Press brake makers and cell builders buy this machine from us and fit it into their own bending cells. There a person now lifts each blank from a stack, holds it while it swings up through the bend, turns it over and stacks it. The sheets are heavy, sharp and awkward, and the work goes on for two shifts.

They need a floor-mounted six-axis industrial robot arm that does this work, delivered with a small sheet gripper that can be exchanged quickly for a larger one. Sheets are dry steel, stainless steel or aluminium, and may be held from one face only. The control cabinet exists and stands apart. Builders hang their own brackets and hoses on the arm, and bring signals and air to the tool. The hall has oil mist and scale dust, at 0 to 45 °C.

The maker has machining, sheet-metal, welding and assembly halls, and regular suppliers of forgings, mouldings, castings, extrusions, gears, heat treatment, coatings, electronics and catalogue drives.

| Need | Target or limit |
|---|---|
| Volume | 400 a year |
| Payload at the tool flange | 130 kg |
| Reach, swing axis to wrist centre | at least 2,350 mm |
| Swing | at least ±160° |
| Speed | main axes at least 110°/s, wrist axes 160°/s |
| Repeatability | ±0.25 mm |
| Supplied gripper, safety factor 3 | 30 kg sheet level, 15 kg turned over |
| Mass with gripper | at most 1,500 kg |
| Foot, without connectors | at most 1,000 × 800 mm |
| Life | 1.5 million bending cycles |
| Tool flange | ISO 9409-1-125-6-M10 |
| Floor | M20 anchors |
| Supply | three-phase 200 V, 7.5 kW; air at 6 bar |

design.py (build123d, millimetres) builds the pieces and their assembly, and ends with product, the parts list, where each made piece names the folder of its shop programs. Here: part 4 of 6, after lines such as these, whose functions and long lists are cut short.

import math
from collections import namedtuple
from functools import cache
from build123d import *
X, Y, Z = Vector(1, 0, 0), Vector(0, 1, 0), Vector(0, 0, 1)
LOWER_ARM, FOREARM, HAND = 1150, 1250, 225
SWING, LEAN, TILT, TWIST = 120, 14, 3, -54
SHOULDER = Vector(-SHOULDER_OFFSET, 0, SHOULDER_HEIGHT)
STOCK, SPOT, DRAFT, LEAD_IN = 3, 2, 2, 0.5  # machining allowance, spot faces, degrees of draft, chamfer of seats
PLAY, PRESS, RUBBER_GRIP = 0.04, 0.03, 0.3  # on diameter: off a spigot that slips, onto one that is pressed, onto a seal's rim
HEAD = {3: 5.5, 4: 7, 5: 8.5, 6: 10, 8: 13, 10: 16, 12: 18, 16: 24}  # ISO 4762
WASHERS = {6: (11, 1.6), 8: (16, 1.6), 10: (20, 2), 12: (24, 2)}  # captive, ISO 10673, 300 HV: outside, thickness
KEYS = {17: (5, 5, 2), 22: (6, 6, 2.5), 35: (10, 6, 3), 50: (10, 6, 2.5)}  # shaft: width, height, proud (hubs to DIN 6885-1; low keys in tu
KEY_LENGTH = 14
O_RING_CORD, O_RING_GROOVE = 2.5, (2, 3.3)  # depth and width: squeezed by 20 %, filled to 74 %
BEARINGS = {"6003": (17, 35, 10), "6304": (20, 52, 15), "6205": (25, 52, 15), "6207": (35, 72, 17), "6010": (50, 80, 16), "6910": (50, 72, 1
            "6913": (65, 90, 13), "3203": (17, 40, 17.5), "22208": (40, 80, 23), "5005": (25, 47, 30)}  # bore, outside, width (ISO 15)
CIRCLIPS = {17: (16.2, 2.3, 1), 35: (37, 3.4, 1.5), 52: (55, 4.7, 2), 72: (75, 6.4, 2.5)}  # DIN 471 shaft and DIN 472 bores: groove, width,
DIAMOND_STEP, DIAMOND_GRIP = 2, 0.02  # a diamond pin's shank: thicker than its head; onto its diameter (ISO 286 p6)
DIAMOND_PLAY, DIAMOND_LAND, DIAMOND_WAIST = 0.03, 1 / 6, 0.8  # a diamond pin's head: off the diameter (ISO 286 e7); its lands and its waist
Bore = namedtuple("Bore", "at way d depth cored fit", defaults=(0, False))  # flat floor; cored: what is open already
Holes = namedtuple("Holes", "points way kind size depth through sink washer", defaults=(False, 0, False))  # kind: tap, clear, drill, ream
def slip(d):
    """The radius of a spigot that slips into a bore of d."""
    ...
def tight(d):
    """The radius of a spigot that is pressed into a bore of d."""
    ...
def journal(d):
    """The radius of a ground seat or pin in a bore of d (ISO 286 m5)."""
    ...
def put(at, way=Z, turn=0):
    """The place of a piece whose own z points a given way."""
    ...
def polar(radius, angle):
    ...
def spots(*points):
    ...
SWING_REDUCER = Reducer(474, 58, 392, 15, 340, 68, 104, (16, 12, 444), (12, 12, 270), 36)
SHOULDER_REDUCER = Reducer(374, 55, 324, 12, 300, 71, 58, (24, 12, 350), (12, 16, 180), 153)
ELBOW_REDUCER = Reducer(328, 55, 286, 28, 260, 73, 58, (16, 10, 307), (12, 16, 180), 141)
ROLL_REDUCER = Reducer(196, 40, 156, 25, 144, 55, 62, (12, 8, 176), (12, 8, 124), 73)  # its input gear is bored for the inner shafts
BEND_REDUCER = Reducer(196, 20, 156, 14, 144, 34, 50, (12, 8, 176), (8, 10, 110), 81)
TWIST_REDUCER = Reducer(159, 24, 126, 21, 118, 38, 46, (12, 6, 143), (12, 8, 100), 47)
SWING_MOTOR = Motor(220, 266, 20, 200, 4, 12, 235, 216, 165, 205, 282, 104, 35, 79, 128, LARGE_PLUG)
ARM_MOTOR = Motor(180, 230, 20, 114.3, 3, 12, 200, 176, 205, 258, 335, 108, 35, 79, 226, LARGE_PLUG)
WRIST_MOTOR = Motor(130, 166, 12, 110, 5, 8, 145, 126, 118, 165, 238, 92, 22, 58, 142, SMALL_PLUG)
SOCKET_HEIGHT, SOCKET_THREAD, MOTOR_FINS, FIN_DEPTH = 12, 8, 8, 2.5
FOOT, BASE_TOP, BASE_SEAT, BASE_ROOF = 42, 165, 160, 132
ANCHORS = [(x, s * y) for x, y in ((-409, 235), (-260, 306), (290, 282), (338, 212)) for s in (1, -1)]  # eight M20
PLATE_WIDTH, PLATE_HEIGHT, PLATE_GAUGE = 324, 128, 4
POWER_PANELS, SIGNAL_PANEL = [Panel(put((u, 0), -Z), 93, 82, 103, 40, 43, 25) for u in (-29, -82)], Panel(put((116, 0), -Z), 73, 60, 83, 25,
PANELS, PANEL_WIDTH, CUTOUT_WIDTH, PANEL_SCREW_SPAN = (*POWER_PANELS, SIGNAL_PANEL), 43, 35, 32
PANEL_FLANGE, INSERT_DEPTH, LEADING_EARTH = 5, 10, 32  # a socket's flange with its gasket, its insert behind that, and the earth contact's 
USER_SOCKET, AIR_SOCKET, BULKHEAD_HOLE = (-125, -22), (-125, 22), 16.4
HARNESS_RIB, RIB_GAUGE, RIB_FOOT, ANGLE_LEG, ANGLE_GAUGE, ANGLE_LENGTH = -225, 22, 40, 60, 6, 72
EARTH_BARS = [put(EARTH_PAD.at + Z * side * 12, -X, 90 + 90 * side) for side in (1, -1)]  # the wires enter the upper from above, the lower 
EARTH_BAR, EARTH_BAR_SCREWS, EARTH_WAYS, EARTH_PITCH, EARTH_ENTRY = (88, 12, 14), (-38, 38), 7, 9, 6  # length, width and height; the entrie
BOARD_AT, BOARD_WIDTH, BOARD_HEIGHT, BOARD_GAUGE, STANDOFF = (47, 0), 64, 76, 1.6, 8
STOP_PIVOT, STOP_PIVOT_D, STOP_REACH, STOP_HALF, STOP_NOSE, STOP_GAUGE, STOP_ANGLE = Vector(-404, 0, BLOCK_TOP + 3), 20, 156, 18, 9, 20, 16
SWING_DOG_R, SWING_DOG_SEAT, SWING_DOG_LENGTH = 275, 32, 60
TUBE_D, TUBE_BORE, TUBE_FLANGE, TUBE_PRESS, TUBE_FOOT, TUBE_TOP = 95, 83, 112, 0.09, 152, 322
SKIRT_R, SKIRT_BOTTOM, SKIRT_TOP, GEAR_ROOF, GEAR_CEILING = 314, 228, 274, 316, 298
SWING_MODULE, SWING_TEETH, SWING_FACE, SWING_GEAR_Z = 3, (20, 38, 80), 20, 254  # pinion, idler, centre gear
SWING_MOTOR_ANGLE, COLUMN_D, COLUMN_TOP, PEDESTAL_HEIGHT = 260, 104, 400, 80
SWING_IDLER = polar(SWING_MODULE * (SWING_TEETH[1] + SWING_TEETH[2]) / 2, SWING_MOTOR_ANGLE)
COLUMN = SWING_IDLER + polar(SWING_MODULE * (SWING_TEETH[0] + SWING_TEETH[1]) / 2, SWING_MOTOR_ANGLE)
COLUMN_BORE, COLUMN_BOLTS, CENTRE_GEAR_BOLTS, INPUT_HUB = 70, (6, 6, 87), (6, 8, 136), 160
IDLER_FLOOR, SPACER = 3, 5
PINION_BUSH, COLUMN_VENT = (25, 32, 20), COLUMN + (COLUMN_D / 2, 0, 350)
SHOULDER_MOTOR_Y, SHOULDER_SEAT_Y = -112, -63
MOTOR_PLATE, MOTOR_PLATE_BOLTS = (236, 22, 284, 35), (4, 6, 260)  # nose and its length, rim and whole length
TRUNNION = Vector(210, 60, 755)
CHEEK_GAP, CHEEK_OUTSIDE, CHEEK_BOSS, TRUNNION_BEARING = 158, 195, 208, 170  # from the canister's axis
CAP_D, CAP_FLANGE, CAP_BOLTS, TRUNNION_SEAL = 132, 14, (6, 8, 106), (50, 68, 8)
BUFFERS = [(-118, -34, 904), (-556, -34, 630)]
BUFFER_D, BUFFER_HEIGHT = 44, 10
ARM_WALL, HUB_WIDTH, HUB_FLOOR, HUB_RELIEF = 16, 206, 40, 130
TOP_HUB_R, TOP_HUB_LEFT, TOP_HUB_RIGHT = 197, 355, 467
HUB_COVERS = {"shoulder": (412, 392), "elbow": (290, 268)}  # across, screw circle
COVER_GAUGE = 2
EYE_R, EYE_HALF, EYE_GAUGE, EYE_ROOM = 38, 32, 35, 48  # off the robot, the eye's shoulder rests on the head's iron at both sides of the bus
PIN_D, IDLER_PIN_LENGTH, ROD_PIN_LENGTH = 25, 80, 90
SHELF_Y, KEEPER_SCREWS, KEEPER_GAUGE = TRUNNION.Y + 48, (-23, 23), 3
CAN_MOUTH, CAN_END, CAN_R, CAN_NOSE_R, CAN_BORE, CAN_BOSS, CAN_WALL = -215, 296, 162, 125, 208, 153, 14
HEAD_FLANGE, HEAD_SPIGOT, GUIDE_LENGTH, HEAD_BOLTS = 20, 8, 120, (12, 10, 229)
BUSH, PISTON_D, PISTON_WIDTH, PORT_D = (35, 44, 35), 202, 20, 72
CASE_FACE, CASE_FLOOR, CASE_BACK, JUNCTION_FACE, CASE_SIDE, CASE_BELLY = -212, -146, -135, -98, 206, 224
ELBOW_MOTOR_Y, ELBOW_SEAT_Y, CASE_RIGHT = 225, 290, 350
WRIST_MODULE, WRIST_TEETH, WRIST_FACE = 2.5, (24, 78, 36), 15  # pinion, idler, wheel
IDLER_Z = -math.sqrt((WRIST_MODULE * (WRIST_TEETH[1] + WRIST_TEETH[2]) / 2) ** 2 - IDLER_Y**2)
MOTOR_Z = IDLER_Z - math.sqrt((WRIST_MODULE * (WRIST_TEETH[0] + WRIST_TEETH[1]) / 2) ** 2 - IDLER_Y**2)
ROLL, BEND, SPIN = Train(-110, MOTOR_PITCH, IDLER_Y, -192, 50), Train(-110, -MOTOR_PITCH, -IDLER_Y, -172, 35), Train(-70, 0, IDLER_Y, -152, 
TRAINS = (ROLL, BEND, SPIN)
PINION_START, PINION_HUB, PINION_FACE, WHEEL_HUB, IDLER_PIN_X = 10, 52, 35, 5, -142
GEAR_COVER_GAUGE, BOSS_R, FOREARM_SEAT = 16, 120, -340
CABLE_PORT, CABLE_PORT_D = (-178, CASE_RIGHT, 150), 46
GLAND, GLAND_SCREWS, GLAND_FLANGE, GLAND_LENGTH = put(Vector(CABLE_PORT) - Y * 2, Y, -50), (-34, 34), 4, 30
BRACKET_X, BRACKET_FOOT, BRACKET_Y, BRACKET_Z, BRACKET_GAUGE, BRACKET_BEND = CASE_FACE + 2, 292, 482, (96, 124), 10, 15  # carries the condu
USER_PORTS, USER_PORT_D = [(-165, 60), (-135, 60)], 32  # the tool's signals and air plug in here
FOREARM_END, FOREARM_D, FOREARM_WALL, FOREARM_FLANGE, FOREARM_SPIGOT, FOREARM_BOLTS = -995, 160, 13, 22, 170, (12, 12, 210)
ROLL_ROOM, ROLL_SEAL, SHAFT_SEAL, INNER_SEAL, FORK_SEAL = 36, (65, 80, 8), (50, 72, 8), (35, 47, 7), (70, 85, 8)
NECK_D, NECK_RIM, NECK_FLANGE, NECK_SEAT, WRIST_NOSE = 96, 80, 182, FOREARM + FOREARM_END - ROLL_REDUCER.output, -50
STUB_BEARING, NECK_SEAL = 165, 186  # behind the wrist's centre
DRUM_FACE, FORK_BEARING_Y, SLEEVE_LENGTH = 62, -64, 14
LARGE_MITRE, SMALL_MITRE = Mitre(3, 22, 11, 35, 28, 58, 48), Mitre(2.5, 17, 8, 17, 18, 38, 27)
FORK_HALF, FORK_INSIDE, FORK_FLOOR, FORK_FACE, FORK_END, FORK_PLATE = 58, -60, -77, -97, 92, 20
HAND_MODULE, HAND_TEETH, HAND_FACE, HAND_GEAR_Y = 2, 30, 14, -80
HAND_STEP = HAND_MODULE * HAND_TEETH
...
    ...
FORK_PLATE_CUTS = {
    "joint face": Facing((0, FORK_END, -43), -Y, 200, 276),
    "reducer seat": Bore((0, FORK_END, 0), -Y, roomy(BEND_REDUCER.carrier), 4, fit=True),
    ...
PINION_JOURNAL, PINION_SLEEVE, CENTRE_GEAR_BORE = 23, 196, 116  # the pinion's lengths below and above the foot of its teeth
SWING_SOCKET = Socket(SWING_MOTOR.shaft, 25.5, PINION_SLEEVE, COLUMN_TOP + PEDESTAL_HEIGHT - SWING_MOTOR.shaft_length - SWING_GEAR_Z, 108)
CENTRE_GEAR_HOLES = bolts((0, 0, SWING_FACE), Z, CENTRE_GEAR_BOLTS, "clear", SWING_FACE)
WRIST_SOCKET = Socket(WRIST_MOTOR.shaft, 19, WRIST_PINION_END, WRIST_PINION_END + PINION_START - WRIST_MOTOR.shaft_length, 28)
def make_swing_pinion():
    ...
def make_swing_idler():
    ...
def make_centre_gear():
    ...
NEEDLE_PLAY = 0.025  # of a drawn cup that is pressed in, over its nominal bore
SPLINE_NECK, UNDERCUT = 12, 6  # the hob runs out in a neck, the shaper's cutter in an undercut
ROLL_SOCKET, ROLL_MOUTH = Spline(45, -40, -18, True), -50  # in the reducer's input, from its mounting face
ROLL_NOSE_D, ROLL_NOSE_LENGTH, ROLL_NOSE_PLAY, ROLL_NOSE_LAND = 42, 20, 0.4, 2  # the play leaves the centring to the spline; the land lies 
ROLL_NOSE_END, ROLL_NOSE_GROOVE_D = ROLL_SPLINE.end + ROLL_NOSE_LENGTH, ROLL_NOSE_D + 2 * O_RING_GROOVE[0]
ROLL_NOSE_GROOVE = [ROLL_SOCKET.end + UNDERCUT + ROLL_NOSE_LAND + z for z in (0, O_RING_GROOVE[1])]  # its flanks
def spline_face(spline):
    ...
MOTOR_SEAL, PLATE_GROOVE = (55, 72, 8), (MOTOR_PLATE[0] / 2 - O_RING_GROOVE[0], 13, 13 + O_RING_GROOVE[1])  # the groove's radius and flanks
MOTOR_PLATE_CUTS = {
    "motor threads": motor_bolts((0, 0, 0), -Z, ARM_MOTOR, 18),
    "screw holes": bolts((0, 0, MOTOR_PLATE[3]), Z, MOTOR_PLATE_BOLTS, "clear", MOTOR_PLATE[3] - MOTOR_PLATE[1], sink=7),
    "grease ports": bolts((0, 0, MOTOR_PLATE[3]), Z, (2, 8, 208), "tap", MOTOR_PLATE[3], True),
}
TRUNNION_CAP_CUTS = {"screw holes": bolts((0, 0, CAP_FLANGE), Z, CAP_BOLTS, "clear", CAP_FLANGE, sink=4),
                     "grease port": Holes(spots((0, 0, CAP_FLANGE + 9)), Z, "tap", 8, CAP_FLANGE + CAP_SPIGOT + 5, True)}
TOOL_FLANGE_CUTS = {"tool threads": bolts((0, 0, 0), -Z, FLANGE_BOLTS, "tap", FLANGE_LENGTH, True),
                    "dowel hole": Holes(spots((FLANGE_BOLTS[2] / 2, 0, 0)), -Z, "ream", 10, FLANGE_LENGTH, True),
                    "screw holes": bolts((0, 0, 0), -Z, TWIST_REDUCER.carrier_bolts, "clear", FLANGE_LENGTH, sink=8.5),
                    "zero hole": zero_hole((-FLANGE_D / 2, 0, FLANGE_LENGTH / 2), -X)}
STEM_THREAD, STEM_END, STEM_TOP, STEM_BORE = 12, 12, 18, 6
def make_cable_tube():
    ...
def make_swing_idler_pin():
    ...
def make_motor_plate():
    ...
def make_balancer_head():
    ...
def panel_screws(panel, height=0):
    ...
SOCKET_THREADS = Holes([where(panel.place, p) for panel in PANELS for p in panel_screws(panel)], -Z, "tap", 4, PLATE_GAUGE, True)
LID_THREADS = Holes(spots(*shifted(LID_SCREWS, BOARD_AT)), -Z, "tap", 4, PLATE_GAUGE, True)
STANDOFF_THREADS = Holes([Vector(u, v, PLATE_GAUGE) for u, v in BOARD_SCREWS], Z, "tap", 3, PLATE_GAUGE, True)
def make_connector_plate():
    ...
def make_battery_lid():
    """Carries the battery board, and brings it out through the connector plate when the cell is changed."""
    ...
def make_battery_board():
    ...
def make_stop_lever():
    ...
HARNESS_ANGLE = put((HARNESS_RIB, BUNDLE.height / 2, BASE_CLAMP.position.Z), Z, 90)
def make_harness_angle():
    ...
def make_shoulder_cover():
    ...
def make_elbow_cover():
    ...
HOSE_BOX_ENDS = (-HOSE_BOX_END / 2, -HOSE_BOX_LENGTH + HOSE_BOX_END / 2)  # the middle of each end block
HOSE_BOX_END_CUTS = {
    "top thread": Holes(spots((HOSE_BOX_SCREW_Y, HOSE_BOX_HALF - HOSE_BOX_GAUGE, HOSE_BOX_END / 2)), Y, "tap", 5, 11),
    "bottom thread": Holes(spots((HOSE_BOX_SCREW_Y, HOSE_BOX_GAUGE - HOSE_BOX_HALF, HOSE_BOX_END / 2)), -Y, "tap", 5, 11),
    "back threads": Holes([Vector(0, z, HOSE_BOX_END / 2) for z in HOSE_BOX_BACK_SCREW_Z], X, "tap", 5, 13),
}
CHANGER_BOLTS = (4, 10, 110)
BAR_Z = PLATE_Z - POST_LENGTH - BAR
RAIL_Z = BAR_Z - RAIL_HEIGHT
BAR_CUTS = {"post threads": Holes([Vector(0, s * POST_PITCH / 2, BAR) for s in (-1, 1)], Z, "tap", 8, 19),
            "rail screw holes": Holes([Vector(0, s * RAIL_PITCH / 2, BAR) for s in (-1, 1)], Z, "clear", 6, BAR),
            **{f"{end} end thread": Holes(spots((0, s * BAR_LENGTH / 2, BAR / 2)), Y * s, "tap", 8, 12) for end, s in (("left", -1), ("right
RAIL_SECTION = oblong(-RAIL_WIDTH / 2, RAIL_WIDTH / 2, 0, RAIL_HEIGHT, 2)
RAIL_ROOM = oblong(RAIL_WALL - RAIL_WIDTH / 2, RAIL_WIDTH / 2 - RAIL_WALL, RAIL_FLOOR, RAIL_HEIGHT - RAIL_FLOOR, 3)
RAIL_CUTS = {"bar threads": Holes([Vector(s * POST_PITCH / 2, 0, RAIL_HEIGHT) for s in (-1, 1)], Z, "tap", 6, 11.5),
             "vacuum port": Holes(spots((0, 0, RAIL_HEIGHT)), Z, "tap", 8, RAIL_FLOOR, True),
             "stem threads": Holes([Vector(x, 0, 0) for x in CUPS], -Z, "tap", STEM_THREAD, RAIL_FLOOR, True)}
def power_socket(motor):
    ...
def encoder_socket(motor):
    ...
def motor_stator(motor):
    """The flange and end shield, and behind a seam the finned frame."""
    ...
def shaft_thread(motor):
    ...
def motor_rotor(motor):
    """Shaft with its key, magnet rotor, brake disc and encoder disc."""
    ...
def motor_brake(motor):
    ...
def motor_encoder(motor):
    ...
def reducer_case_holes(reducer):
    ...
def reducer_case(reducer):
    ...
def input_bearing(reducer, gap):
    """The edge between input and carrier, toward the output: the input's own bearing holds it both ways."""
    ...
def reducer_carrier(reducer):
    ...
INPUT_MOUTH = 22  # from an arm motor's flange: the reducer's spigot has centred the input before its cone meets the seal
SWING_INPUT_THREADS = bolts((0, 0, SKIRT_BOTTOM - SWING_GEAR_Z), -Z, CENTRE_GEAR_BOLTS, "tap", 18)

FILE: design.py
def reducer_input(reducer):
    """The input gear or eccentric shaft that comes with each reducer."""
    r, start = reducer.hollow / 2 - 0.05, -reducer.spigot_length
    inside = [*input_bearing(reducer, 0), (r, reducer.flange)]
    with BuildPart() as part:
        if reducer is SWING_REDUCER:
            seat = SKIRT_BOTTOM - SWING_GEAR_Z
            turned([(r - 2, seat - 6), (slip(CENTRE_GEAR_BORE), seat - 6), (slip(CENTRE_GEAR_BORE), seat), (INPUT_HUB / 2, seat), (INPUT_HUB / 2, 25), (r, 25), *inside, (r - 2, reducer.flange)])
            machine(SWING_INPUT_THREADS)
        elif reducer is ROLL_REDUCER:
            track, bore, seat = ROLL_SEAL[0] / 2, INNER_SEAL[0] / 2 + 1, reducer.flange - INNER_SEAL[2]
            teeth, end = ROLL_SOCKET.teeth / 2 - 1, ROLL_SOCKET.end
            turned([(track - 5, ROLL_MOUTH), *lead_in(track, ROLL_MOUTH, -1), (track, start - 1), (r, start - 1), *inside, (INNER_SEAL[1] / 2, reducer.flange),
                    (INNER_SEAL[1] / 2, seat), (bore, seat), (bore, end), (teeth, end), (teeth, ROLL_SOCKET.start + 1), (teeth + 2.2, ROLL_SOCKET.start)])
            turned(ring(0, ROLL_SOCKET.teeth + 3, end, end + UNDERCUT), mode=Mode.SUBTRACT)
            turned(ring(0, ROLL_NOSE_D + ROLL_NOSE_PLAY, end, end + ROLL_NOSE_LENGTH), mode=Mode.SUBTRACT)
            turned(ring(0, ROLL_NOSE_GROOVE_D, *ROLL_NOSE_GROOVE), mode=Mode.SUBTRACT)
            extrude(spline_face(ROLL_SOCKET), end - ROLL_SOCKET.start, dir=Z, mode=Mode.SUBTRACT)
        elif reducer in (BEND_REDUCER, TWIST_REDUCER):
            mitre, apex = (LARGE_MITRE, -DRUM_FACE) if reducer is BEND_REDUCER else (SMALL_MITRE, HAND_SEAT + 2 * HAND_STEP)
            turned([(0, apex + mitre.nose), (tight(mitre.bore), apex + mitre.nose), (tight(mitre.bore), apex + mitre.back), (r, apex + mitre.back), *inside, (0, reducer.flange)])
            keyseat(mitre.bore, apex + mitre.back - 9, Mode.ADD)
        else:
            motor = (SHOULDER_MOTOR_Y - SHOULDER_SEAT_Y) if reducer is SHOULDER_REDUCER else (ELBOW_MOTOR_Y - ELBOW_SEAT_Y)
            mouth, tip, track, bore = motor + INPUT_MOUTH, motor + ARM_MOTOR.shaft_length, MOTOR_SEAL[0] / 2, ARM_MOTOR.shaft / 2
            turned([(bore + 1, mouth), *lead_in(track, mouth, -1), (track, start), (r, start), *inside, (0, reducer.flange), (0, tip), (bore, tip), (bore, mouth + 1)])
            keyway(ARM_MOTOR.shaft, mouth, tip)
    return part.part


def mitre_gear(mitre):
    """A straight bevel gear of 45 degrees about +z, with its apex at the origin; the shim that sets its backlash is left off"""
    pitch, slope = mitre.module * mitre.teeth / 2, math.sqrt(0.5)
    cone, inner = pitch / slope, 1 - mitre.face * slope / pitch
    back_cone = [(pitch + (r - cone) * slope, pitch - (r - cone) * slope, a / slope) for r, a in flank(mitre.module, mitre.teeth / slope, MITRE_BACKLASH)]
    (root_r, root_z, _), (tip_r, tip_z, _) = back_cone[0], back_cone[-1]
    with BuildPart() as part:
        small = toothed([(r * 10 / z, a) for r, z, a in back_cone], mitre.teeth, 10)
        loft([small, small.transform_geometry(Matrix([[4, 0, 0, 0], [0, 4, 0, 0], [0, 0, 4, 0], [0, 0, 0, 1]]))], ruled=True)
        turned([(0, mitre.nose), (inner * 2 * pitch - mitre.nose, mitre.nose), (inner * (tip_r + 1), inner * (tip_z - 1)), (tip_r + 1, tip_z - 1),
                (root_r - 2, root_z + 2), (0, root_z + 2)], mode=Mode.INTERSECT)
        turned(ring(0, mitre.hub, root_z, mitre.back))
        turned(ring(0, mitre.bore, 0, mitre.back), mode=Mode.SUBTRACT)
        keyway(mitre.bore, 0, mitre.back)
    return part.part


@cache
def bearing_ring(code, outer):
    bore, d, width = BEARINGS[code]
    race = bore + 0.32 * (d - bore)
    gap, edge, c = (0.02, d / 2, -0.3) if outer else (0, bore / 2, 0.3)
    r, low, high = race / 2 + gap, 0.4 * width + gap, 0.6 * width - gap
    return round_piece([(edge, abs(c)), (edge + c, 0), (r, 0), (r, low), (r - 0.5, low), (r - 0.5, high), (r, high), (r, width), (edge + c, width), (edge, width - abs(c))])


@cache
def lip_seal(bore, d, width):
    r, rim = bore / 2, (d + RUBBER_GRIP) / 2
    return round_piece([(r + 1, 0), (rim, 0), (rim, width), (d / 2 - 2, width), (d / 2 - 2, 2), (r + 3, 2), (r + 2.5, width - 1), (r, width - 1), (r, width - 3)])


@cache
def sealing_cap(d):
    rim = (d + RUBBER_GRIP) / 2
    return round_piece([(0, 0), (rim, 0), (rim, -7), (d / 2 - 3, -7), (d / 2 - 3, -2), (0, -2)])


@cache
def sleeve(bore, d, length):
    return round_piece(ring(bore, d, 0, length, 0.4))


def diamond_pin(d, length, shank):
    """Its round shank is pressed in, and the cover lies on its shoulder; its head bears on two lands at +y and -y, and gives way along x."""
    root, r, land, waist = (d + DIAMOND_STEP + DIAMOND_GRIP) / 2, (d - DIAMOND_PLAY) / 2, DIAMOND_LAND * d / 2, DIAMOND_WAIST * d / 2
    with BuildPart() as part:
        turned([(0, 0), (root - LEAD_IN, 0), (root, LEAD_IN), (root, shank), (r, shank), (r, length - 2 * LEAD_IN), (r - LEAD_IN, length), (0, length)])
        for side in (-1, 1):
            pad([(side * x, y) for x, y in ((land, r), (waist, 0), (land, -r), (d, -r), (d, r))], Z, shank, length, Mode.SUBTRACT)
    return part.part


def dowel_pair(frame, cuts, name, length, shank):
    """A round dowel, which places a cover, and a diamond pin, which clocks it and takes up the scatter of their distance."""
    hole = cuts[f"{name} dowel hole"]
    first, second = (at - hole.way * shank for at in (*hole.points, *cuts[f"{name} diamond pin hole"].points))
    return (frame * put(first, hole.way) * sleeve(0, hole.size, length),
            frame * Plane(second, x_dir=second - first, z_dir=hole.way).location * diamond_pin(hole.size, length, shank))


def spigot_ring(spigot, height):
    with BuildPart() as part, Locations((0, 0, height)):
        Torus(spigot / 2 - O_RING_GROOVE[0] + O_RING_CORD / 2, O_RING_CORD / 2)
    return part.part


def o_ring(reducer):
    return spigot_ring(reducer.spigot, -reducer.spigot_length / 2)


def nose_ring():
    with BuildPart() as part, Locations((0, 0, sum(ROLL_NOSE_GROOVE) / 2)):
        Torus((ROLL_NOSE_GROOVE_D - O_RING_CORD) / 2, O_RING_CORD / 2)
    return part.part


def hexagon(flats):
    return [tuple(polar(flats / math.sqrt(3), 60 * k))[:2] for k in range(6)]


@cache
def cap_screw(size, length, washer=False):
    r, head = size / 2, HEAD[size] / 2
    with BuildPart() as part:
        turned([(0, -length), (r - 0.5, -length), (r, 0.5 - length), (r, 0), (head, 0), (head, 0.9 * size), (head - 0.1 * size, size), (0, size)])
        pad(hexagon(0.8 * size), Z, 0.45 * size, size, Mode.SUBTRACT)
        if washer:
            turned(ring(0, WASHERS[size][0], -WASHERS[size][1], 0))
    return part.part


@cache
def nut(size, flats, height):
    with BuildPart() as part:
        pad(hexagon(flats), Z, 0, height)
        turned(ring(0, size, 0, height), mode=Mode.SUBTRACT)
    return part.part


def hex_fitting(profile, flats, height):
    with BuildPart() as part:
        pad(hexagon(flats), Z, 0, height)
        turned(ring(0, 6, 0, height), mode=Mode.SUBTRACT)
        turned(profile)
    return part.part


def anchor_bolt():
    """Stud, washer and nut; the stud's length in the concrete is left off"""
    with BuildPart() as part:
        turned([(0, SPOT - FOOT), (10, SPOT - FOOT), (10, 0), (18.5, 0), (18.5, 3), (10, 3), (10, 29), (8.5, 30.5), (0, 30.5)])
        pad(hexagon(30), Z, 3, 21)
    return part.part


def set_screw(size, length):
    with BuildPart() as part:
        turned(ring(0, size, -length, 0, 0.4))
        pad(hexagon(size / 2), Z, -0.4 * length, 0, Mode.SUBTRACT)
    return part.part


@cache
def circlip(size):
    groove, width, gauge = CIRCLIPS[size]
    with BuildPart() as part:
        turned(ring(*sorted((groove, groove + math.copysign(2 * width, size - groove))), 0, gauge))
        pad(oblong(-size, 0, -size / 16, size / 16), Z, 0, gauge, Mode.SUBTRACT)
    return part.part


def thrust_bearing(bore, d, width):
    return sleeve(bore + 0.1, d - 0.2, width)


def needle_bush(bore, d, length):
    return sleeve(bore + NEEDLE_PLAY, d, length)


def needle_seal(bore, d, width):
    return sleeve(bore, d + RUBBER_GRIP, width)


def pinion_bush():
    """Closed at its foot."""
    bore, d, length = PINION_BUSH
    r = (bore + NEEDLE_PLAY) / 2
    return round_piece([(0, 0), (d / 2, 0, 1), (d / 2, length, 1), (r + 1, length), (r, length - 1), (r, 1.5), (0, 1.5)])


def shoulder_screw():
    top = STOP_GAUGE + 0.25
    with BuildPart() as part:
        turned([(0, -22), (8, -22), (8, 0), (slip(STOP_PIVOT_D), 0), (slip(STOP_PIVOT_D), top), (15, top), (15, top + 14, 1), (0, top + 14)])
        pad(hexagon(10), Z, top + 6, top + 14, Mode.SUBTRACT)
    return part.part


def rod_pin():
    return round_piece(ring(0, 2 * journal(PIN_D), -ROD_PIN_LENGTH, 0, 1), Holes(spots((0, 0, 0)), Z, "tap", 16, 24))


def grease_nipple():
    return hex_fitting([(0, -7), (4, -7), (4, 4), (2.2, 6), (3.2, 9), (2, 11), (0, 11)], 11, 4)


def push_fitting():
    return hex_fitting([(2, -7), (4, -7), (4, 0), (6, 0), (6, 18), (2, 18)], 13, 6)


def bulkhead():
    """Goes through the connector plate from outside; M16 thread."""
    return hex_fitting([(3, -14), (8, -14), (8, 0), (9, 0), (9, 22), (3, 22)], 22, 6)


def standoff():
    with BuildPart() as part:
        pad(hexagon(5.5), Z, 0, STANDOFF)
        turned(ring(0, 3, -PLATE_GAUGE, 0))
        turned(ring(0, 3, 2, STANDOFF), mode=Mode.SUBTRACT)
    return part.part


def buffer():
    return round_piece([(0, -11), (4, -11), (4, 0), (BUFFER_D / 2, 0), (BUFFER_D / 2 - 2, BUFFER_HEIGHT, 4), (0, BUFFER_HEIGHT)])


@cache
def angled_plug(plug):
    """Screws onto a socket whose mouth is z = 0; the cable leaves along +x."""
    socket, _, d, rise, reach, _ = plug
    with BuildPart() as part:
        turned([(socket / 2, -SOCKET_THREAD), (d / 2, -SOCKET_THREAD), (d / 2, 3), (d / 2 - 2, 4), (d / 2 - 2, rise + d / 2 - 2, d / 2 - 4), (0, rise + d / 2 - 2), (0, 0), (socket / 2, 0)])
        turned([(0, 0), (d / 2 - 4, 0), (d / 2 - 4, reach - 16), (d / 2 - 2, reach - 15), (d / 2 - 2, reach - 5), (d / 2 - 6, reach), (0, reach)], X, Z * rise)
    return part.part


def panel_socket(panel):
    """The bulkhead housing of a heavy-duty connector, with its insert."""
    x, y = PANEL_WIDTH / 2, panel.length / 2
    with BuildPart() as part:
        pad(oblong(-x, x, -y - 10, y + 10, 4), Z, 0, PANEL_FLANGE)
        pad(oblong(-x, x, -y, y, 5), Z, PANEL_FLANGE, 26)
        pad(oblong(-CUTOUT_WIDTH / 2 + 1, CUTOUT_WIDTH / 2 - 1, -panel.cutout / 2 + 1, panel.cutout / 2 - 1, 2), Z, -INSERT_DEPTH, 0)
        machine(Holes(panel_screws(panel, PANEL_FLANGE), Z, "clear", 4, PANEL_FLANGE))
    return part.part


HOOD_TOP, HOOD_END = 82, 114


def panel_hood(panel):
    """With its gland, which grips the cable and its screen."""
    x, y, r = PANEL_WIDTH / 2, panel.length / 2, panel.gland / 2
    with BuildPart() as part:
        blend(Z, [(26, oblong(-x, x, -y, y, 5)), (62, oblong(-x, x, -y, y, 5)), (HOOD_TOP, oblong(-x, x, 14 - y, y - 14, 8))])
        turned([(0, HOOD_TOP), (r, HOOD_TOP), (r, HOOD_END, 4), (panel.cable / 2, HOOD_END), (panel.cable / 2, HOOD_END - 2), (0, HOOD_END - 2)])
        for start, end in ((HOOD_TOP, HOOD_TOP + 6), (HOOD_TOP + 11, HOOD_END - 7)):
            pad([(v, u) for u, v in hexagon(panel.flats)][::-1], Z, start, end)
        for side in (-1, 1):  # locking levers
            pad(oblong(-25, 25, side * (y - 6) - 8, side * (y - 6) + 8, 3), Z, 28, 40)
    return part.part


def earth_bar():
    """Each wire has a tunnel and a screw of its own."""
    length, width, height = EARTH_BAR
    with BuildPart() as part:
        pad(oblong(-length / 2, length / 2, -width / 2, width / 2), Z, 0, height)
        with Locations(Z * height), GridLocations(EARTH_PITCH, 0, EARTH_WAYS, 1):
            Cylinder(3.5, 8)
        with Locations(put(Z * EARTH_ENTRY, Y)), GridLocations(EARTH_PITCH, 0, EARTH_WAYS, 1):
            Cylinder(3.5, width, mode=Mode.SUBTRACT)
        machine(Holes([Vector(x, 0, height) for x in EARTH_BAR_SCREWS], Z, "clear", 6, height))
    return part.part


def cable_clamp(clamp):
    bore, height, span = clamp
    half = span / 2 + 9.5
    with BuildPart() as part:
        pad([(-half, 0), (half, 0), (half, height, 3), (-half, height, 3)], Y, -CLAMP_WIDTH / 2, CLAMP_WIDTH / 2)
        turned(ring(0, bore, -CLAMP_WIDTH, CLAMP_WIDTH), Y, Z * height / 2, Mode.SUBTRACT)
        machine(Holes([Vector(s * span / 2, 0, height) for s in (1, -1)], Z, "clear", 6, height))
    return part.part


def cable_clip(bore):
    r = bore / 2 + CLIP_WALL
    with BuildPart() as part:
        turned(ring(bore, 2 * r, -7, 7), Y, Z * r)
        pad(oblong(1, bore / 2 + CLIP_TAB + 7, -6.5, 6.5, 2), Z, 0, CLIP_WALL)
        machine(Holes(spots((bore / 2 + CLIP_TAB, 0, CLIP_WALL)), Z, "clear", 5, CLIP_WALL))
    return part.part


def conduit_gland():
    nose = CABLE_PORT_D / 2 - 0.2
    with BuildPart() as part:
        turned([(0, -15), (nose, -15), (nose, 0), (27, 0), (27, GLAND_LENGTH, 3), (0, GLAND_LENGTH)])
        pad(oblong(GLAND_SCREWS[0] - 7, GLAND_SCREWS[1] + 7, -8, 8, 7), Z, 0, GLAND_FLANGE)
        turned([(0, -15), (19, -15), (19, 0), (CONDUIT.bore / 2, 3), (CONDUIT.bore / 2, GLAND_LENGTH), (0, GLAND_LENGTH)], mode=Mode.SUBTRACT)
        machine(Holes([Vector(x, 0, GLAND_FLANGE) for x in GLAND_SCREWS], Z, "clear", 5, GLAND_FLANGE))
    return part.part


SWIVEL_TRACK = [(73, -1), (73, -24), (75, -24), (75, -40), (73, -40), (73, -66)]  # the housing's bearing holds it both ways
CHANGER_MASTER = [(0, 6), (slip(FLANGE_BORE) - 1, 6), (slip(FLANGE_BORE), 5), (slip(FLANGE_BORE), 0), (73, 0), *SWIVEL_TRACK[1:-1], (73, -CHANGER_SPLIT), (0, -CHANGER_SPLIT)]
CHANGER_THREADS = bolts((0, 0, -CHANGER_FOOT), -Z, CHANGER_BOLTS, "tap", 22)
SWIVEL_R, SWIVEL_THREADS = 78, Holes([Vector(-HAND_HALF, y, STRAP_FOOT + HAND) for y in STRAP_SCREWS], -X, "tap", 6, 11)
VACUUM_PORT = (78, -184)  # on both sides of the tool half: radius and height


def swivel_housing():
    middle = STRAP_FOOT + HAND
    with BuildPart() as part:
        turned(ring(0, 2 * SWIVEL_R, SWIVEL_TRACK[0][1], SWIVEL_TRACK[-1][1], 2))
        turned(ring(2 * SWIVEL_R - 3, 2 * SWIVEL_R, -12, -14), mode=Mode.SUBTRACT)  # the seam of its lid
        machine(Bore(polar(SWIVEL_R, -35) - Z * 48, polar(1, -35), 12, 3))  # a spare port
        pad([(-HAND_HALF, 36), (-HAND_HALF, STRAP_SCREWS[1] + 8), (-46, STRAP_SCREWS[1] + 8, 4), (-20, 72), (-40, 50)], Z, middle - 10, middle + 10)
        turned([(0, SWIVEL_TRACK[0][1]), *[(r + 0.05, z + 0.05 * (0, 1, 1, -1, -1, 0)[k]) for k, (r, z) in enumerate(SWIVEL_TRACK)], (0, SWIVEL_TRACK[-1][1])], mode=Mode.SUBTRACT)
        machine(SWIVEL_THREADS)
    return part.part


def changer_master():
    with BuildPart() as part:
        turned(CHANGER_MASTER)
        turned(ring(0, 10, 0, 9, 0.8), Z, (FLANGE_BOLTS[2] / 2, 0, 0))
        machine(bolts((0, 0, -CHANGER_SPLIT), -Z, FLANGE_BOLTS, "clear", CHANGER_SPLIT, sink=CHANGER_SPLIT - 22))
    return part.part


def changer_module():
    """Takes the hose, and passes its air and signals to the swivel."""
    x, _, z = CHANGER_MODULE
    with BuildPart() as part:
        pad([(-58, -20), (-105, -24, 20), (x + 22, z + 30, 10), (x + 22, z - 36, 8), (-84, z - 62, 6), (-84, -90), (-58, -90)], Y, -40, 40)
        turned(ring(0, 2 * SWIVEL_R, 0, -CHANGER_SPLIT), mode=Mode.SUBTRACT)
        turned(ring(0, 52, x, x + 24, 2), X, CHANGER_MODULE)
        turned(ring(0, HOSE.bore, x, x + 64), X, CHANGER_MODULE, Mode.SUBTRACT)
    return part.part


def changer_tool():
    r = 74
    with BuildPart() as part:
        turned([(0, -CHANGER_SPLIT), (80, -CHANGER_SPLIT), (80, -CHANGER_SPLIT - 12), (r, -CHANGER_SPLIT - 14), (r, -160), (r - 3, -162), (r - 3, -168), (r, -170),
                (r, -190), (r - 1.5, -191.5), (r, -193), (r, -CHANGER_FOOT), (0, -CHANGER_FOOT)])
        machine(*[Bore(polar(r, a) - Z * 122, polar(1, a), 12, 5) for a in range(10, 360, 45)])  # spare ports
        turned(ring(0, 18, -VACUUM_PORT[0], VACUUM_PORT[0]), Y, Z * VACUUM_PORT[1])
        machine(CHANGER_THREADS)
    return part.part


def rail_plug():
    with BuildPart() as part:
        pad(RAIL_SECTION, X, 0, 4)
        pad([(y - math.copysign(0.15, y), z - math.copysign(0.15, z - RAIL_HEIGHT / 2), r) for y, z, r in RAIL_ROOM], X, -12, 0)
    return part.part


def suction_cup():
    r = CUP_D / 2
    return round_piece([(STEM_THREAD / 2, 0), (14, 0), (14, -6), (r - 6, -9), (r - 12, -15), (r, -CUP_HEIGHT + 2), (r, -CUP_HEIGHT), (r - 4, -CUP_HEIGHT), (10, -16), (2.5, -16), (2.5, -13),
                        (STEM_THREAD / 2, -13)])


# ================================================================ where the gears stand
# Each train is turned so that its teeth mesh, starting from the gear nearest its reducer, or in the hand from the one on the bend axis.
SWING_IDLER_TURN = meshed(0, SWING_TEETH[2], tuple(SWING_IDLER), SWING_TEETH[1])
SWING_PINION_TURN = meshed(SWING_IDLER_TURN, SWING_TEETH[1], tuple(COLUMN), SWING_TEETH[0])
HAND_IDLER_TURN = meshed(-TILT, HAND_TEETH, (0, -1), HAND_TEETH)
LOW_SHAFT_TURN = meshed(HAND_IDLER_TURN, HAND_TEETH, (0, -1), HAND_TEETH)
TWIST_INPUT_TURN = 180 / SMALL_MITRE.teeth - LOW_SHAFT_TURN
BEND_INPUT_TURN = 180 / LARGE_MITRE.teeth


def idler_turn(train):
    return meshed(0, WRIST_TEETH[2], (train.idler_y, -IDLER_Z), WRIST_TEETH[1])


def pinion_turn(train):
    return meshed(idler_turn(train), WRIST_TEETH[1], (train.motor_y - train.idler_y, IDLER_Z - MOTOR_Z), WRIST_TEETH[0])


def idler_place(train, forward=0):
    return CASING * put((train.plane - forward, train.idler_y, IDLER_Z), -X, idler_turn(train))


def wrist_motor_place(train, turn=90):
    return CASING * put((train.motor_x, train.motor_y, MOTOR_Z), -X, turn)


PEDESTAL = Pos(COLUMN + Z * COLUMN_TOP)
SWING_MOTOR_AT = PEDESTAL * put((0, 0, PEDESTAL_HEIGHT), -Z, 180)
SWING_ROTOR_AT = PEDESTAL * put((0, 0, PEDESTAL_HEIGHT), -Z, -SWING_PINION_TURN)
SHOULDER_MOTOR_AT = put(SHOULDER + Y * SHOULDER_MOTOR_Y, Y, 90)
ELBOW_MOTOR_AT = CASING * put((0, ELBOW_MOTOR_Y, 0), Y)
MOTORS = {"swing": (SWING_MOTOR_AT, SWING_MOTOR), "shoulder": (SHOULDER_MOTOR_AT, ARM_MOTOR), "elbow": (ELBOW_MOTOR_AT, ARM_MOTOR),
          "roll": (wrist_motor_place(ROLL), WRIST_MOTOR), "bend": (wrist_motor_place(BEND), WRIST_MOTOR), "twist": (wrist_motor_place(SPIN), WRIST_MOTOR)}
REDUCERS = {"swing": (put((0, 0, SKIRT_BOTTOM), -Z), SWING_REDUCER), "shoulder": (put(SHOULDER + Y * SHOULDER_SEAT_Y, Y), SHOULDER_REDUCER),
            "elbow": (CASING * put((0, ELBOW_SEAT_Y, 0), Y), ELBOW_REDUCER), "roll": (CASING * put((FOREARM_END, 0, 0), -X), ROLL_REDUCER),
            "bend": (WRIST * put((0, DRUM_FACE, 0), Y), BEND_REDUCER), "twist": (FORK * put((0, 0, HAND_SEAT), -Z), TWIST_REDUCER)}
# Power and encoder plug: degrees by which the cable is turned off the way to the motor's flange
PLUG_TURNS = {"swing": (20, 65), "shoulder": (-35, -40), "elbow": (115, 105), "roll": (15, 35), "bend": (20, 35), "twist": (15, 35)}


def plug_place(axis, encoder):
    place, motor = MOTORS[axis]
    return place * put((encoder_socket if encoder else power_socket)(motor), X, 90 - PLUG_TURNS[axis][encoder])


# ================================================================ screws
# name: (body, frame, tapped holes, what the head clamps above them, length); ISO 4762, class 12.9, set with threadlocker,
# which also seals those that reach grease. Those that carry the load on aluminium are 10.9 with captive washers, and press it with 185 MPa
# (M8 25 kN, M10 40 kN, M12 57 kN). By friction the neck then holds 2790 N m, the fork's hub 2640 and its foot 2120.
# The earth screws go in dry, and toothed washers lock them.
def carrier_screws(body, frame, reducer, at, way, grip, length):
    return body, frame, bolts(at, way, reducer.carrier_bolts, "tap", 0), grip, length


def clamp_screws(body, frame, place, clamp):
    return body, frame, clamp_holes(place, clamp), clamp.height, clamp.height + 9


def moved(holes, by):
    return holes._replace(points=[p + by for p in holes.points])


RAILS = [TOOL * Pos(0, s * RAIL_PITCH / 2, RAIL_Z) for s in (-1, 1)]
BARS = [TOOL * Pos(s * POST_PITCH / 2, 0, BAR_Z) for s in (-1, 1)]
BOX_ENDS = [HOSE_BOX * put((x - HOSE_BOX_END / 2, 0, 0), X) for x in HOSE_BOX_ENDS]
SCREWS = {
    "Base bolt": [("base", BASE, BASE_CUTS["reducer threads"], SWING_REDUCER.output, 90)],
    "Angle screw": [("base", BASE, BASE_CUTS["angle threads"], ANGLE_GAUGE, 16)],
    "Plate screw": [("base", BASE, BASE_CUTS["plate threads"], PLATE_GAUGE, 12)],
    "Socket screw": [("base", PLATE, SOCKET_THREADS, PANEL_FLANGE, 8)],
    "Lid screw": [("base", PLATE, LID_THREADS, PLATE_GAUGE, 8)],
    "Earth screw": [("base", BASE, BASE_CUTS["earth threads"], EARTH_BAR[2], 25)],
    "Board screw": [("base", LID, moved(STANDOFF_THREADS, Z * STANDOFF), BOARD_GAUGE, 6)],
    "Bundle clamp screw": [clamp_screws("base", BASE, BASE_CLAMP, BUNDLE), clamp_screws("turret", TURRET, AXIS_CLAMP, BUNDLE)],
    "Turret bolt": [("turret", REDUCERS["swing"][0], reducer_case_holes(SWING_REDUCER), SKIRT_TOP - SKIRT_BOTTOM - SPOT, 65)],
    "Skirt screw": [("turret", TURRET, TURRET_CUTS["skirt thread"], 0, 16)],
    "Centre gear screw": [("centre gear", Pos(0, 0, SWING_GEAR_Z), CENTRE_GEAR_HOLES, 0, 35)],
    "Idler screw": [("turret", TURRET, TURRET_CUTS["idler screw hole"], 0, 35)],
    "Pedestal screw": [("turret", TURRET, TURRET_CUTS["column threads"], 10, 20)],
    "Swing pinion screw": [("swing rotor", SWING_ROTOR_AT, shaft_thread(SWING_MOTOR), SWING_SOCKET.web, 120)],
    "Swing motor screw": [("turret", PEDESTAL, PEDESTAL_CUTS["motor threads"], SWING_MOTOR.plate, 40)],
    "Shoulder case bolt": [("turret", TURRET, TURRET_CUTS["shoulder bolt holes"], -12, 50)],
    "Motor plate screw": [("turret", TURRET, TURRET_CUTS["motor plate threads"], 6, 16), ("casing", CASING, CASING_CUTS["motor plate threads"], 6, 16)],
    "Arm motor screw": [(body, place, MOTOR_PLATE_CUTS["motor threads"], ARM_MOTOR.plate, 35) for body, place in (("turret", SHOULDER_MOTOR_AT), ("casing", ELBOW_MOTOR_AT))],
    "Cap screw": [("turret", TURRET, TURRET_CUTS[f"{side} cap threads"], CAP_FLANGE - 4, 25) for side in ("left", "right")],
    "Hub bolt": [carrier_screws("arm", ARM, SHOULDER_REDUCER, (0, 8, 0), Y, HUB_FLOOR - 8, 55),
                 carrier_screws("arm", ARM, ELBOW_REDUCER, (0, TOP_HUB_LEFT + 8, LOWER_ARM), Y, HUB_FLOOR - 8, 55)],
    "Keeper screw": [("arm", ARM, LOWER_ARM_CUTS["keeper threads"], KEEPER_GAUGE, 12)],
    "Hub cover screw": [("arm", ARM, LOWER_ARM_CUTS[f"{hub} cover threads"], COVER_GAUGE, 10) for hub in HUB_COVERS],
    "Conduit clamp screw": [clamp_screws(*row, CONDUIT) for row in (("turret", TURRET, POST_CLAMP), ("arm", ARM, LOW_CLAMP), ("casing", CASING, HIGH_CLAMP))],
    "Bracket screw": [("casing", CASING, CASING_CUTS["bracket threads"], BRACKET_GAUGE, 20)],
    "Gland screw": [("casing", CASING, CASING_CUTS["gland threads"], GLAND_FLANGE, 12)],
    "Head screw": [("canister", CAN, CANISTER_CUTS["head threads"], HEAD_FLANGE, 35)],
    "Elbow case bolt": [("casing", CASING, CASING_CUTS["reducer threads"], ELBOW_REDUCER.flange - 11, 60)],
    "Blanking screw": [("casing", CASING, CASING_CUTS["spare threads"], 0, 10)],
    "Gear cover screw": [("casing", CASING, CASING_CUTS["cover threads"], GEAR_COVER_GAUGE - SPOT, 35)],
    "Wrist pinion screw": [(f"{axis} rotor", MOTORS[axis][0], shaft_thread(WRIST_MOTOR), WRIST_SOCKET.web, 40) for axis in ("roll", "bend", "twist")],
    "Wrist motor screw": [("casing", CASING, CASING_CUTS[f"{axis} motor threads"], WRIST_MOTOR.plate, 25) for axis in ("roll", "bend", "twist")],
    "Forearm bolt": [("casing", CASING, GEAR_COVER_CUTS["forearm threads"], FOREARM_FLANGE, 45)],
    "Roll case screw": [("casing", CASING, FOREARM_CUTS["reducer threads"], ROLL_REDUCER.flange, 55)],
    "Junction screw": [("casing", CASING, CASING_CUTS["junction cover threads"], COVER_GAUGE, 10)],
    "Hose clamp screw": [clamp_screws("casing", CASING, HOSE_CLAMP, HOSE)],

    "Clip screw": [("turret", TURRET, TURRET_CUTS["clip thread"], CLIP_WALL, 10), *[("casing", CASING, cut, CLIP_WALL, 10) for name, cut in CASING_CUTS.items() if "clip" in name]],
    "Box mount screw": [("casing", CASING, CASING_CUTS["hose box threads"], HOSE_BOX_BACK, 16)],
    "Box back screw": [("casing", end, HOSE_BOX_END_CUTS["back threads"], HOSE_BOX_BACK, 16) for end in BOX_ENDS],
    "Box shell screw": [("casing", end, HOSE_BOX_END_CUTS[f"{side} thread"], HOSE_BOX_GAUGE, 10) for side in ("top", "bottom") for end in BOX_ENDS],
    "Neck screw": [carrier_screws("wrist", WRIST, ROLL_REDUCER, (NECK_SEAT, 0, 0), -X, NECK_SEAT - NECK_FLANGE, 35)],
    "Bend case screw": [("wrist", WRIST, WRIST_CUTS["reducer threads"], BEND_REDUCER.flange - 9, 25)],
    "Fork hub screw": [("fork", FORK, FORK_PLATE_CUTS["reducer bolt holes"], -6, 30)],
    "Fork foot screw": [("fork", FORK, FORK_PLATE_CUTS["housing bolt holes"], -6, 35)],
    "Side cover screw": [("fork", FORK, FORK_CUTS["cover threads"], SIDE_COVER_RIM, 16)],
    "Twist case screw": [("fork", FORK, FORK_CUTS["reducer threads"], TWIST_REDUCER.flange - 7, 30)],
    "Flange screw": [("flange", TOOL, TOOL_FLANGE_CUTS["screw holes"], -8.5, 20)],
    "Changer screw": [("flange", TOOL, TOOL_FLANGE_CUTS["tool threads"], 22, 35)],
    "Strap screw": [("fork", FORK, FORK_CUTS["strap threads"], STRAP_GAUGE, 12), ("fork", SWIVEL, SWIVEL_THREADS, STRAP_GAUGE, 12)],
    "Gripper screw": [("flange", TOOL, CHANGER_THREADS, GRIPPER_GAUGE, 30)],
    "Post screw": [("flange", bar, BAR_CUTS["post threads"], POST_LENGTH + GRIPPER_GAUGE, 80) for bar in BARS],
    "Rail screw": [("flange", rail, RAIL_CUTS["bar threads"], BAR, 40) for rail in RAILS],
}
WASHERED = {"Earth screw": 8, "Gear cover screw": 35, "Forearm bolt": 62, "Neck screw": 20, "Fork hub screw": 32, "Fork foot screw": 35}  # grams
PAINTED_OVER = ("Turret bolt", "Shoulder case bolt", "Cap screw", "Hub cover screw", "Head screw", "Gear cover screw", "Forearm bolt", "Roll case screw", "Neck screw",
                "Fork hub screw", "Fork foot screw", "Side cover screw", "Skirt screw")
# Grease goes in at one port of a room while another is unscrewed. Flat joint faces are closed with liquid gasket, which is left off
HUB_PORTS = [("arm", ARM, LOWER_ARM_CUTS[f"{hub} grease ports"], 0) for hub in HUB_COVERS]
GREASE_PORTS = [("turret", TURRET, TURRET_CUTS["grease ports"], 0), ("turret", SHOULDER_MOTOR_AT * Rot(0, 0, 90), bolts((0, 0, 0), -Z, (2, 8, 208), "tap", 0), 0),
                *[("turret", put(TRUNNION + Y * side * CHEEK_BOSS, Y * side), TRUNNION_CAP_CUTS["grease port"], 0) for side in (-1, 1)],
                ("casing", ELBOW_MOTOR_AT, bolts((0, 0, 0), -Z, (2, 8, 208), "tap", 0), 0), ("casing", CASING, GEAR_COVER_CUTS["grease ports"], 0), ("casing", CASING, CASING_CUTS["grease ports"], 0),
                ("casing", CASING, FOREARM_CUTS["grease inlet"], 0), ("wrist", WRIST, WRIST_CUTS["grease port"], -SPOT), ("fork", FORK, SIDE_COVER_CUTS["grease port"]._replace(way=-Y), SIDE_COVER_CROWN)]
GREASE_OUTLETS = [("base", BASE, BASE_CUTS["drain thread"], -1), ("turret", TURRET, TURRET_CUTS["column vent"], 0), ("casing", CASING, FOREARM_CUTS["grease outlet"], 0),
                  ("fork", FORK, FORK_CUTS["grease outlet"], 0)]


def seats(rows):
    """The body and the place of each fastener of a table's rows."""
    return [(body, frame * put(p + holes.way * grip, holes.way)) for body, frame, holes, grip, *_ in rows for p in holes.points]


def screws(name):
    _, _, holes, _, length = SCREWS[name][0]
    lift = Pos(0, 0, WASHERS[holes.size][1] if name in WASHERED else 0)
    return [place * lift * cap_screw(holes.size, length, name in WASHERED) for _, place in seats(SCREWS[name])]


# ================================================================ bearings
# name: (type, places, bodies of the inner rings, bodies of the outer rings)
UPPER_SHAFT, LOWER_SHAFT = WRIST * put((0, 0, 0), -Y), FORK * put((0, 0, -2 * HAND_STEP), -Y, LOW_SHAFT_TURN)
HAND_IDLER_AT = FORK * put((0, HAND_GEAR_Y, -HAND_STEP), -Y, HAND_IDLER_TURN)
SWING_IDLER_AT = put(SWING_IDLER + Z * SWING_GEAR_Z, Z, SWING_IDLER_TURN)
FORWARD, STUBS = CASING * put((0, 0, 0), -X), WRIST * put((0, 0, 0), X)
WRIST_IDLERS = [idler_place(train, WRIST_FACE) * Rot(180, 0, 0) for train in TRAINS]
SWING_IDLER_RACE, HAND_IDLER_RACE = SWING_IDLER_AT * Pos(0, 0, IDLER_FLOOR), HAND_IDLER_AT * Pos(0, 0, HAND_IDLER_FLOOR)
EYE = CAN * put((-ROD_REACH, -EYE_GAUGE / 2, 0), Y)
RACES = {
    "Swing idler": ("6205", [SWING_IDLER_RACE], ["turret"], ["swing idler"]),
    "Rod eye": ("5005", [EYE * Pos(0, 0, (EYE_GAUGE - BEARINGS["5005"][2]) / 2)], ["arm"], ["rod"]),
    "Trunnion": ("22208", [put(TRUNNION + Y * side * TRUNNION_BEARING, Y * side) for side in (-1, 1)], ["canister"] * 2, ["turret"] * 2),
    "Wrist idler": ("6205", WRIST_IDLERS, ["casing"] * 3, ["roll idler", "bend idler", "twist idler"]),
    "Roll tube": ("6010", [FORWARD * Pos(0, 0, -CASE_FACE)], ["roll tube"], ["casing"]),
    "Stub front": ("6207", [STUBS * Pos(0, 0, LARGE_MITRE.back)], ["bend tube"], ["wrist"]),
    "Stub rear": ("6910", [STUBS * Pos(0, 0, STUB_BEARING)], ["bend tube"], ["wrist"]),
    "Twist shaft": ("3203", [CASING * put((SPIN.plane + WHEEL_HUB, 0, 0), X)], ["twist shaft"], ["casing"]),
    "Mitre": ("6304", [shaft * Pos(0, 0, SMALL_MITRE.back) for shaft in (UPPER_SHAFT, LOWER_SHAFT)], ["upper cross shaft", "lower cross shaft"], ["wrist", "fork"]),
    "Cover": ("6003", [shaft * Pos(0, 0, -FORK_FACE) for shaft in (UPPER_SHAFT, LOWER_SHAFT)], ["upper cross shaft", "lower cross shaft"], ["fork"] * 2),
    "Hand idler": ("6003", [HAND_IDLER_RACE], ["fork"], ["hand idler"]),
    "Fork": ("6913", [WRIST * put((0, FORK_BEARING_Y, 0), -Y)], ["wrist"], ["fork"]),
}


def races(name, outer):
    return [place * bearing_ring(RACES[name][0], outer) for place in RACES[name][1]]


@cache
def parallel_key(shaft):
    width, height, _ = KEYS[shaft]
    with BuildPart() as part:
        pad(oblong(-width / 2, width / 2, -KEY_LENGTH / 2, KEY_LENGTH / 2, width / 2), X, 0, height)
    return part.part


def keys(place, shaft):
    return [place * Pos(key_floor(shaft.d), 0, at) * parallel_key(shaft.d) for at in shaft.keys]


def each(places, piece):
    return [place * piece for place in places]


if __name__ == "__main__":
    swing, shoulder, elbow, roll, bend, twist = (place for place, _ in REDUCERS.values())
    arm_motors, wrist_motors = (SHOULDER_MOTOR_AT, ELBOW_MOTOR_AT), [wrist_motor_place(train) for train in TRAINS]
    wrist_rotors = [wrist_motor_place(train, pinion_turn(train)) for train in TRAINS]
    cross_shafts, sides = (UPPER_SHAFT, LOWER_SHAFT), (-1, 1)
    stems = [rail * Pos(x, 0, 0) for rail in RAILS for x in CUPS]
    head = CAN * put((CAN_MOUTH - HEAD_FLANGE, 0, 0), X)
    clamps = [BASE * BASE_CLAMP, AXIS_CLAMP, POST_CLAMP, ARM * LOW_CLAMP, CASING * HIGH_CLAMP]
    outlets = [CASING * put((x, -CASE_SIDE - HOSE_BOX_BACK, z), -Y) for x, z in USER_PORTS]
    pedestal_dowel, pedestal_diamond = dowel_pair(TURRET, TURRET_CUTS, "column", 20, 11)
    gear_cover_dowel, gear_cover_diamond = dowel_pair(CASING, CASING_CUTS, "cover", 24, 12)
    side_cover_dowel, side_cover_diamond = dowel_pair(FORK, FORK_CUTS, "cover", 16, 10)

    assembly = Compound(children=[
        BASE * make_base(),  # Base-1
        *each([BASE * Pos(x, y, FOOT - SPOT) for x, y in ANCHORS], anchor_bolt()),  # Anchor bolt
        BASE * Pos(STOP_PIVOT) * make_stop_lever(),  # Stop lever-1
        BASE * Pos(STOP_PIVOT) * shoulder_screw(),  # Stop pivot-1
        put((-SWING_DOG_R, 0, SKIRT_BOTTOM - STOCK + SWING_DOG_SEAT), -Z) * sleeve(0, 2 * journal(PIN_D), SWING_DOG_LENGTH),  # Swing dog-1
        BASE * HARNESS_ANGLE * make_harness_angle(),  # Harness angle-1
        PLATE * make_connector_plate(),  # Connector plate-1
        *each([BASE * bar for bar in EARTH_BARS], earth_bar()),  # Earth bar
        *each([PLATE * panel.place for panel in POWER_PANELS], panel_socket(POWER_PANELS[0])),  # Power socket
        *each([PLATE * panel.place for panel in POWER_PANELS], panel_hood(POWER_PANELS[0])),  # Power hood
        PLATE * SIGNAL_PANEL.place * panel_socket(SIGNAL_PANEL),  # Signal socket-1
        PLATE * SIGNAL_PANEL.place * panel_hood(SIGNAL_PANEL),  # Signal hood-1
        *each((PLATE * put(USER_SOCKET, -Z), outlets[0]), bulkhead()),  # User socket
        *each((PLATE * put(AIR_SOCKET, -Z), outlets[1]), bulkhead()),  # Air inlet
        *each([PLATE * Pos(*at, PLATE_GAUGE) for at in (USER_SOCKET, AIR_SOCKET)] + [at * put(Z * -HOSE_BOX_BACK, -Z) for at in outlets], nut(16, 22, 5)),  # Bulkhead nut
        LID * make_battery_lid(),  # Battery lid-1
        *each([LID * Pos(p) for p in STANDOFF_THREADS.points], standoff()),  # Standoff
        LID * Pos(0, 0, PLATE_GAUGE + STANDOFF) * make_battery_board(),  # Battery board-1
        Pos(0, 0, TUBE_FOOT) * make_cable_tube(),  # Cable tube-1
        *each(clamps[:2], cable_clamp(BUNDLE)),  # Bundle clamp
        *each(clamps[2:], cable_clamp(CONDUIT)),  # Cable clamp
        *each((WINDOW_CLIP, CASING * JUNCTION_CLIP), cable_clip(LARGE_CLIP)),  # Large clip
        CASING * MOTOR_CLIPS[0] * cable_clip(SMALL_CLIPS[0]),  # Left clip-1
        CASING * MOTOR_CLIPS[1] * cable_clip(SMALL_CLIPS[1]),  # Middle clip-1
        CASING * MOTOR_CLIPS[2] * cable_clip(SMALL_CLIPS[2]),  # Right clip-1
        swing * reducer_case(SWING_REDUCER),  # Swing reducer case-1
        BASE * swing * reducer_carrier(SWING_REDUCER),  # Swing reducer carrier-1
        swing * reducer_input(SWING_REDUCER),  # Swing reducer input-1
        swing * o_ring(SWING_REDUCER),  # Swing O-ring-1
        Pos(0, 0, SWING_GEAR_Z) * make_centre_gear(),  # Centre gear-1
        TURRET * make_turret(),  # Turret-1
        put((0, 0, GEAR_CEILING + 12), -Z) * lip_seal(TUBE_D, 120, 12),  # Tube seal-1
        SWING_IDLER_AT * make_swing_idler(),  # Swing idler-1
        SWING_IDLER_RACE * make_swing_idler_pin(),  # Swing idler pin-1
        put(COLUMN + Z * SWING_GEAR_Z, Z, SWING_PINION_TURN) * make_swing_pinion(),  # Swing pinion-1
        Pos(COLUMN + Z * (SKIRT_BOTTOM - 1)) * pinion_bush(),  # Pinion bush-1
        PEDESTAL * make_motor_pedestal(),  # Motor pedestal-1
        pedestal_dowel,  # Pedestal dowel-1
        pedestal_diamond,  # Pedestal diamond pin-1
        SWING_MOTOR_AT * motor_stator(SWING_MOTOR),  # Swing motor stator-1
        SWING_ROTOR_AT * motor_rotor(SWING_MOTOR),  # Swing motor rotor-1
        SWING_MOTOR_AT * motor_brake(SWING_MOTOR),  # Swing motor brake-1
        SWING_MOTOR_AT * motor_encoder(SWING_MOTOR),  # Swing motor encoder-1
        *each([Pos(at) for at in BUFFERS], buffer()),  # Buffer
        *each((SHOULDER_MOTOR_AT * Rot(0, 0, 90), ELBOW_MOTOR_AT), make_motor_plate()),  # Motor plate
        *each([m * Pos(0, 0, MOTOR_PLATE[3] - 10) for m in arm_motors], lip_seal(*MOTOR_SEAL)),  # Motor seal
        *each(arm_motors, spigot_ring(MOTOR_PLATE[0], sum(PLATE_GROOVE[1:]) / 2)),  # Plate O-ring
        *each(arm_motors, motor_stator(ARM_MOTOR)),  # Arm motor stator
        *each(arm_motors, motor_rotor(ARM_MOTOR)),  # Arm motor rotor
        *each(arm_motors, motor_brake(ARM_MOTOR)),  # Arm motor brake
        *each(arm_motors, motor_encoder(ARM_MOTOR)),  # Arm motor encoder
        shoulder * reducer_case(SHOULDER_REDUCER),  # Shoulder reducer case-1
        shoulder * Rot(0, 0, LEAN) * reducer_carrier(SHOULDER_REDUCER),  # Shoulder reducer carrier-1
        shoulder * Rot(0, 0, 90) * reducer_input(SHOULDER_REDUCER),  # Shoulder reducer input-1
        shoulder * o_ring(SHOULDER_REDUCER),  # Shoulder O-ring-1
        ARM * make_lower_arm(),  # Lower arm-1
        ARM * put((0, HUB_WIDTH, 0), Y) * make_shoulder_cover(),  # Shoulder cover-1
        ARM * put((0, TOP_HUB_RIGHT, LOWER_ARM), Y) * make_elbow_cover(),  # Elbow cover-1
        CAN * make_balancer_canister(),  # Balancer canister-1
        CAN * put((CAN_END - 3, 0, 0), X) * sealing_cap(PORT_D),  # Port cap-1
        head * make_balancer_head(),  # Balancer head-1
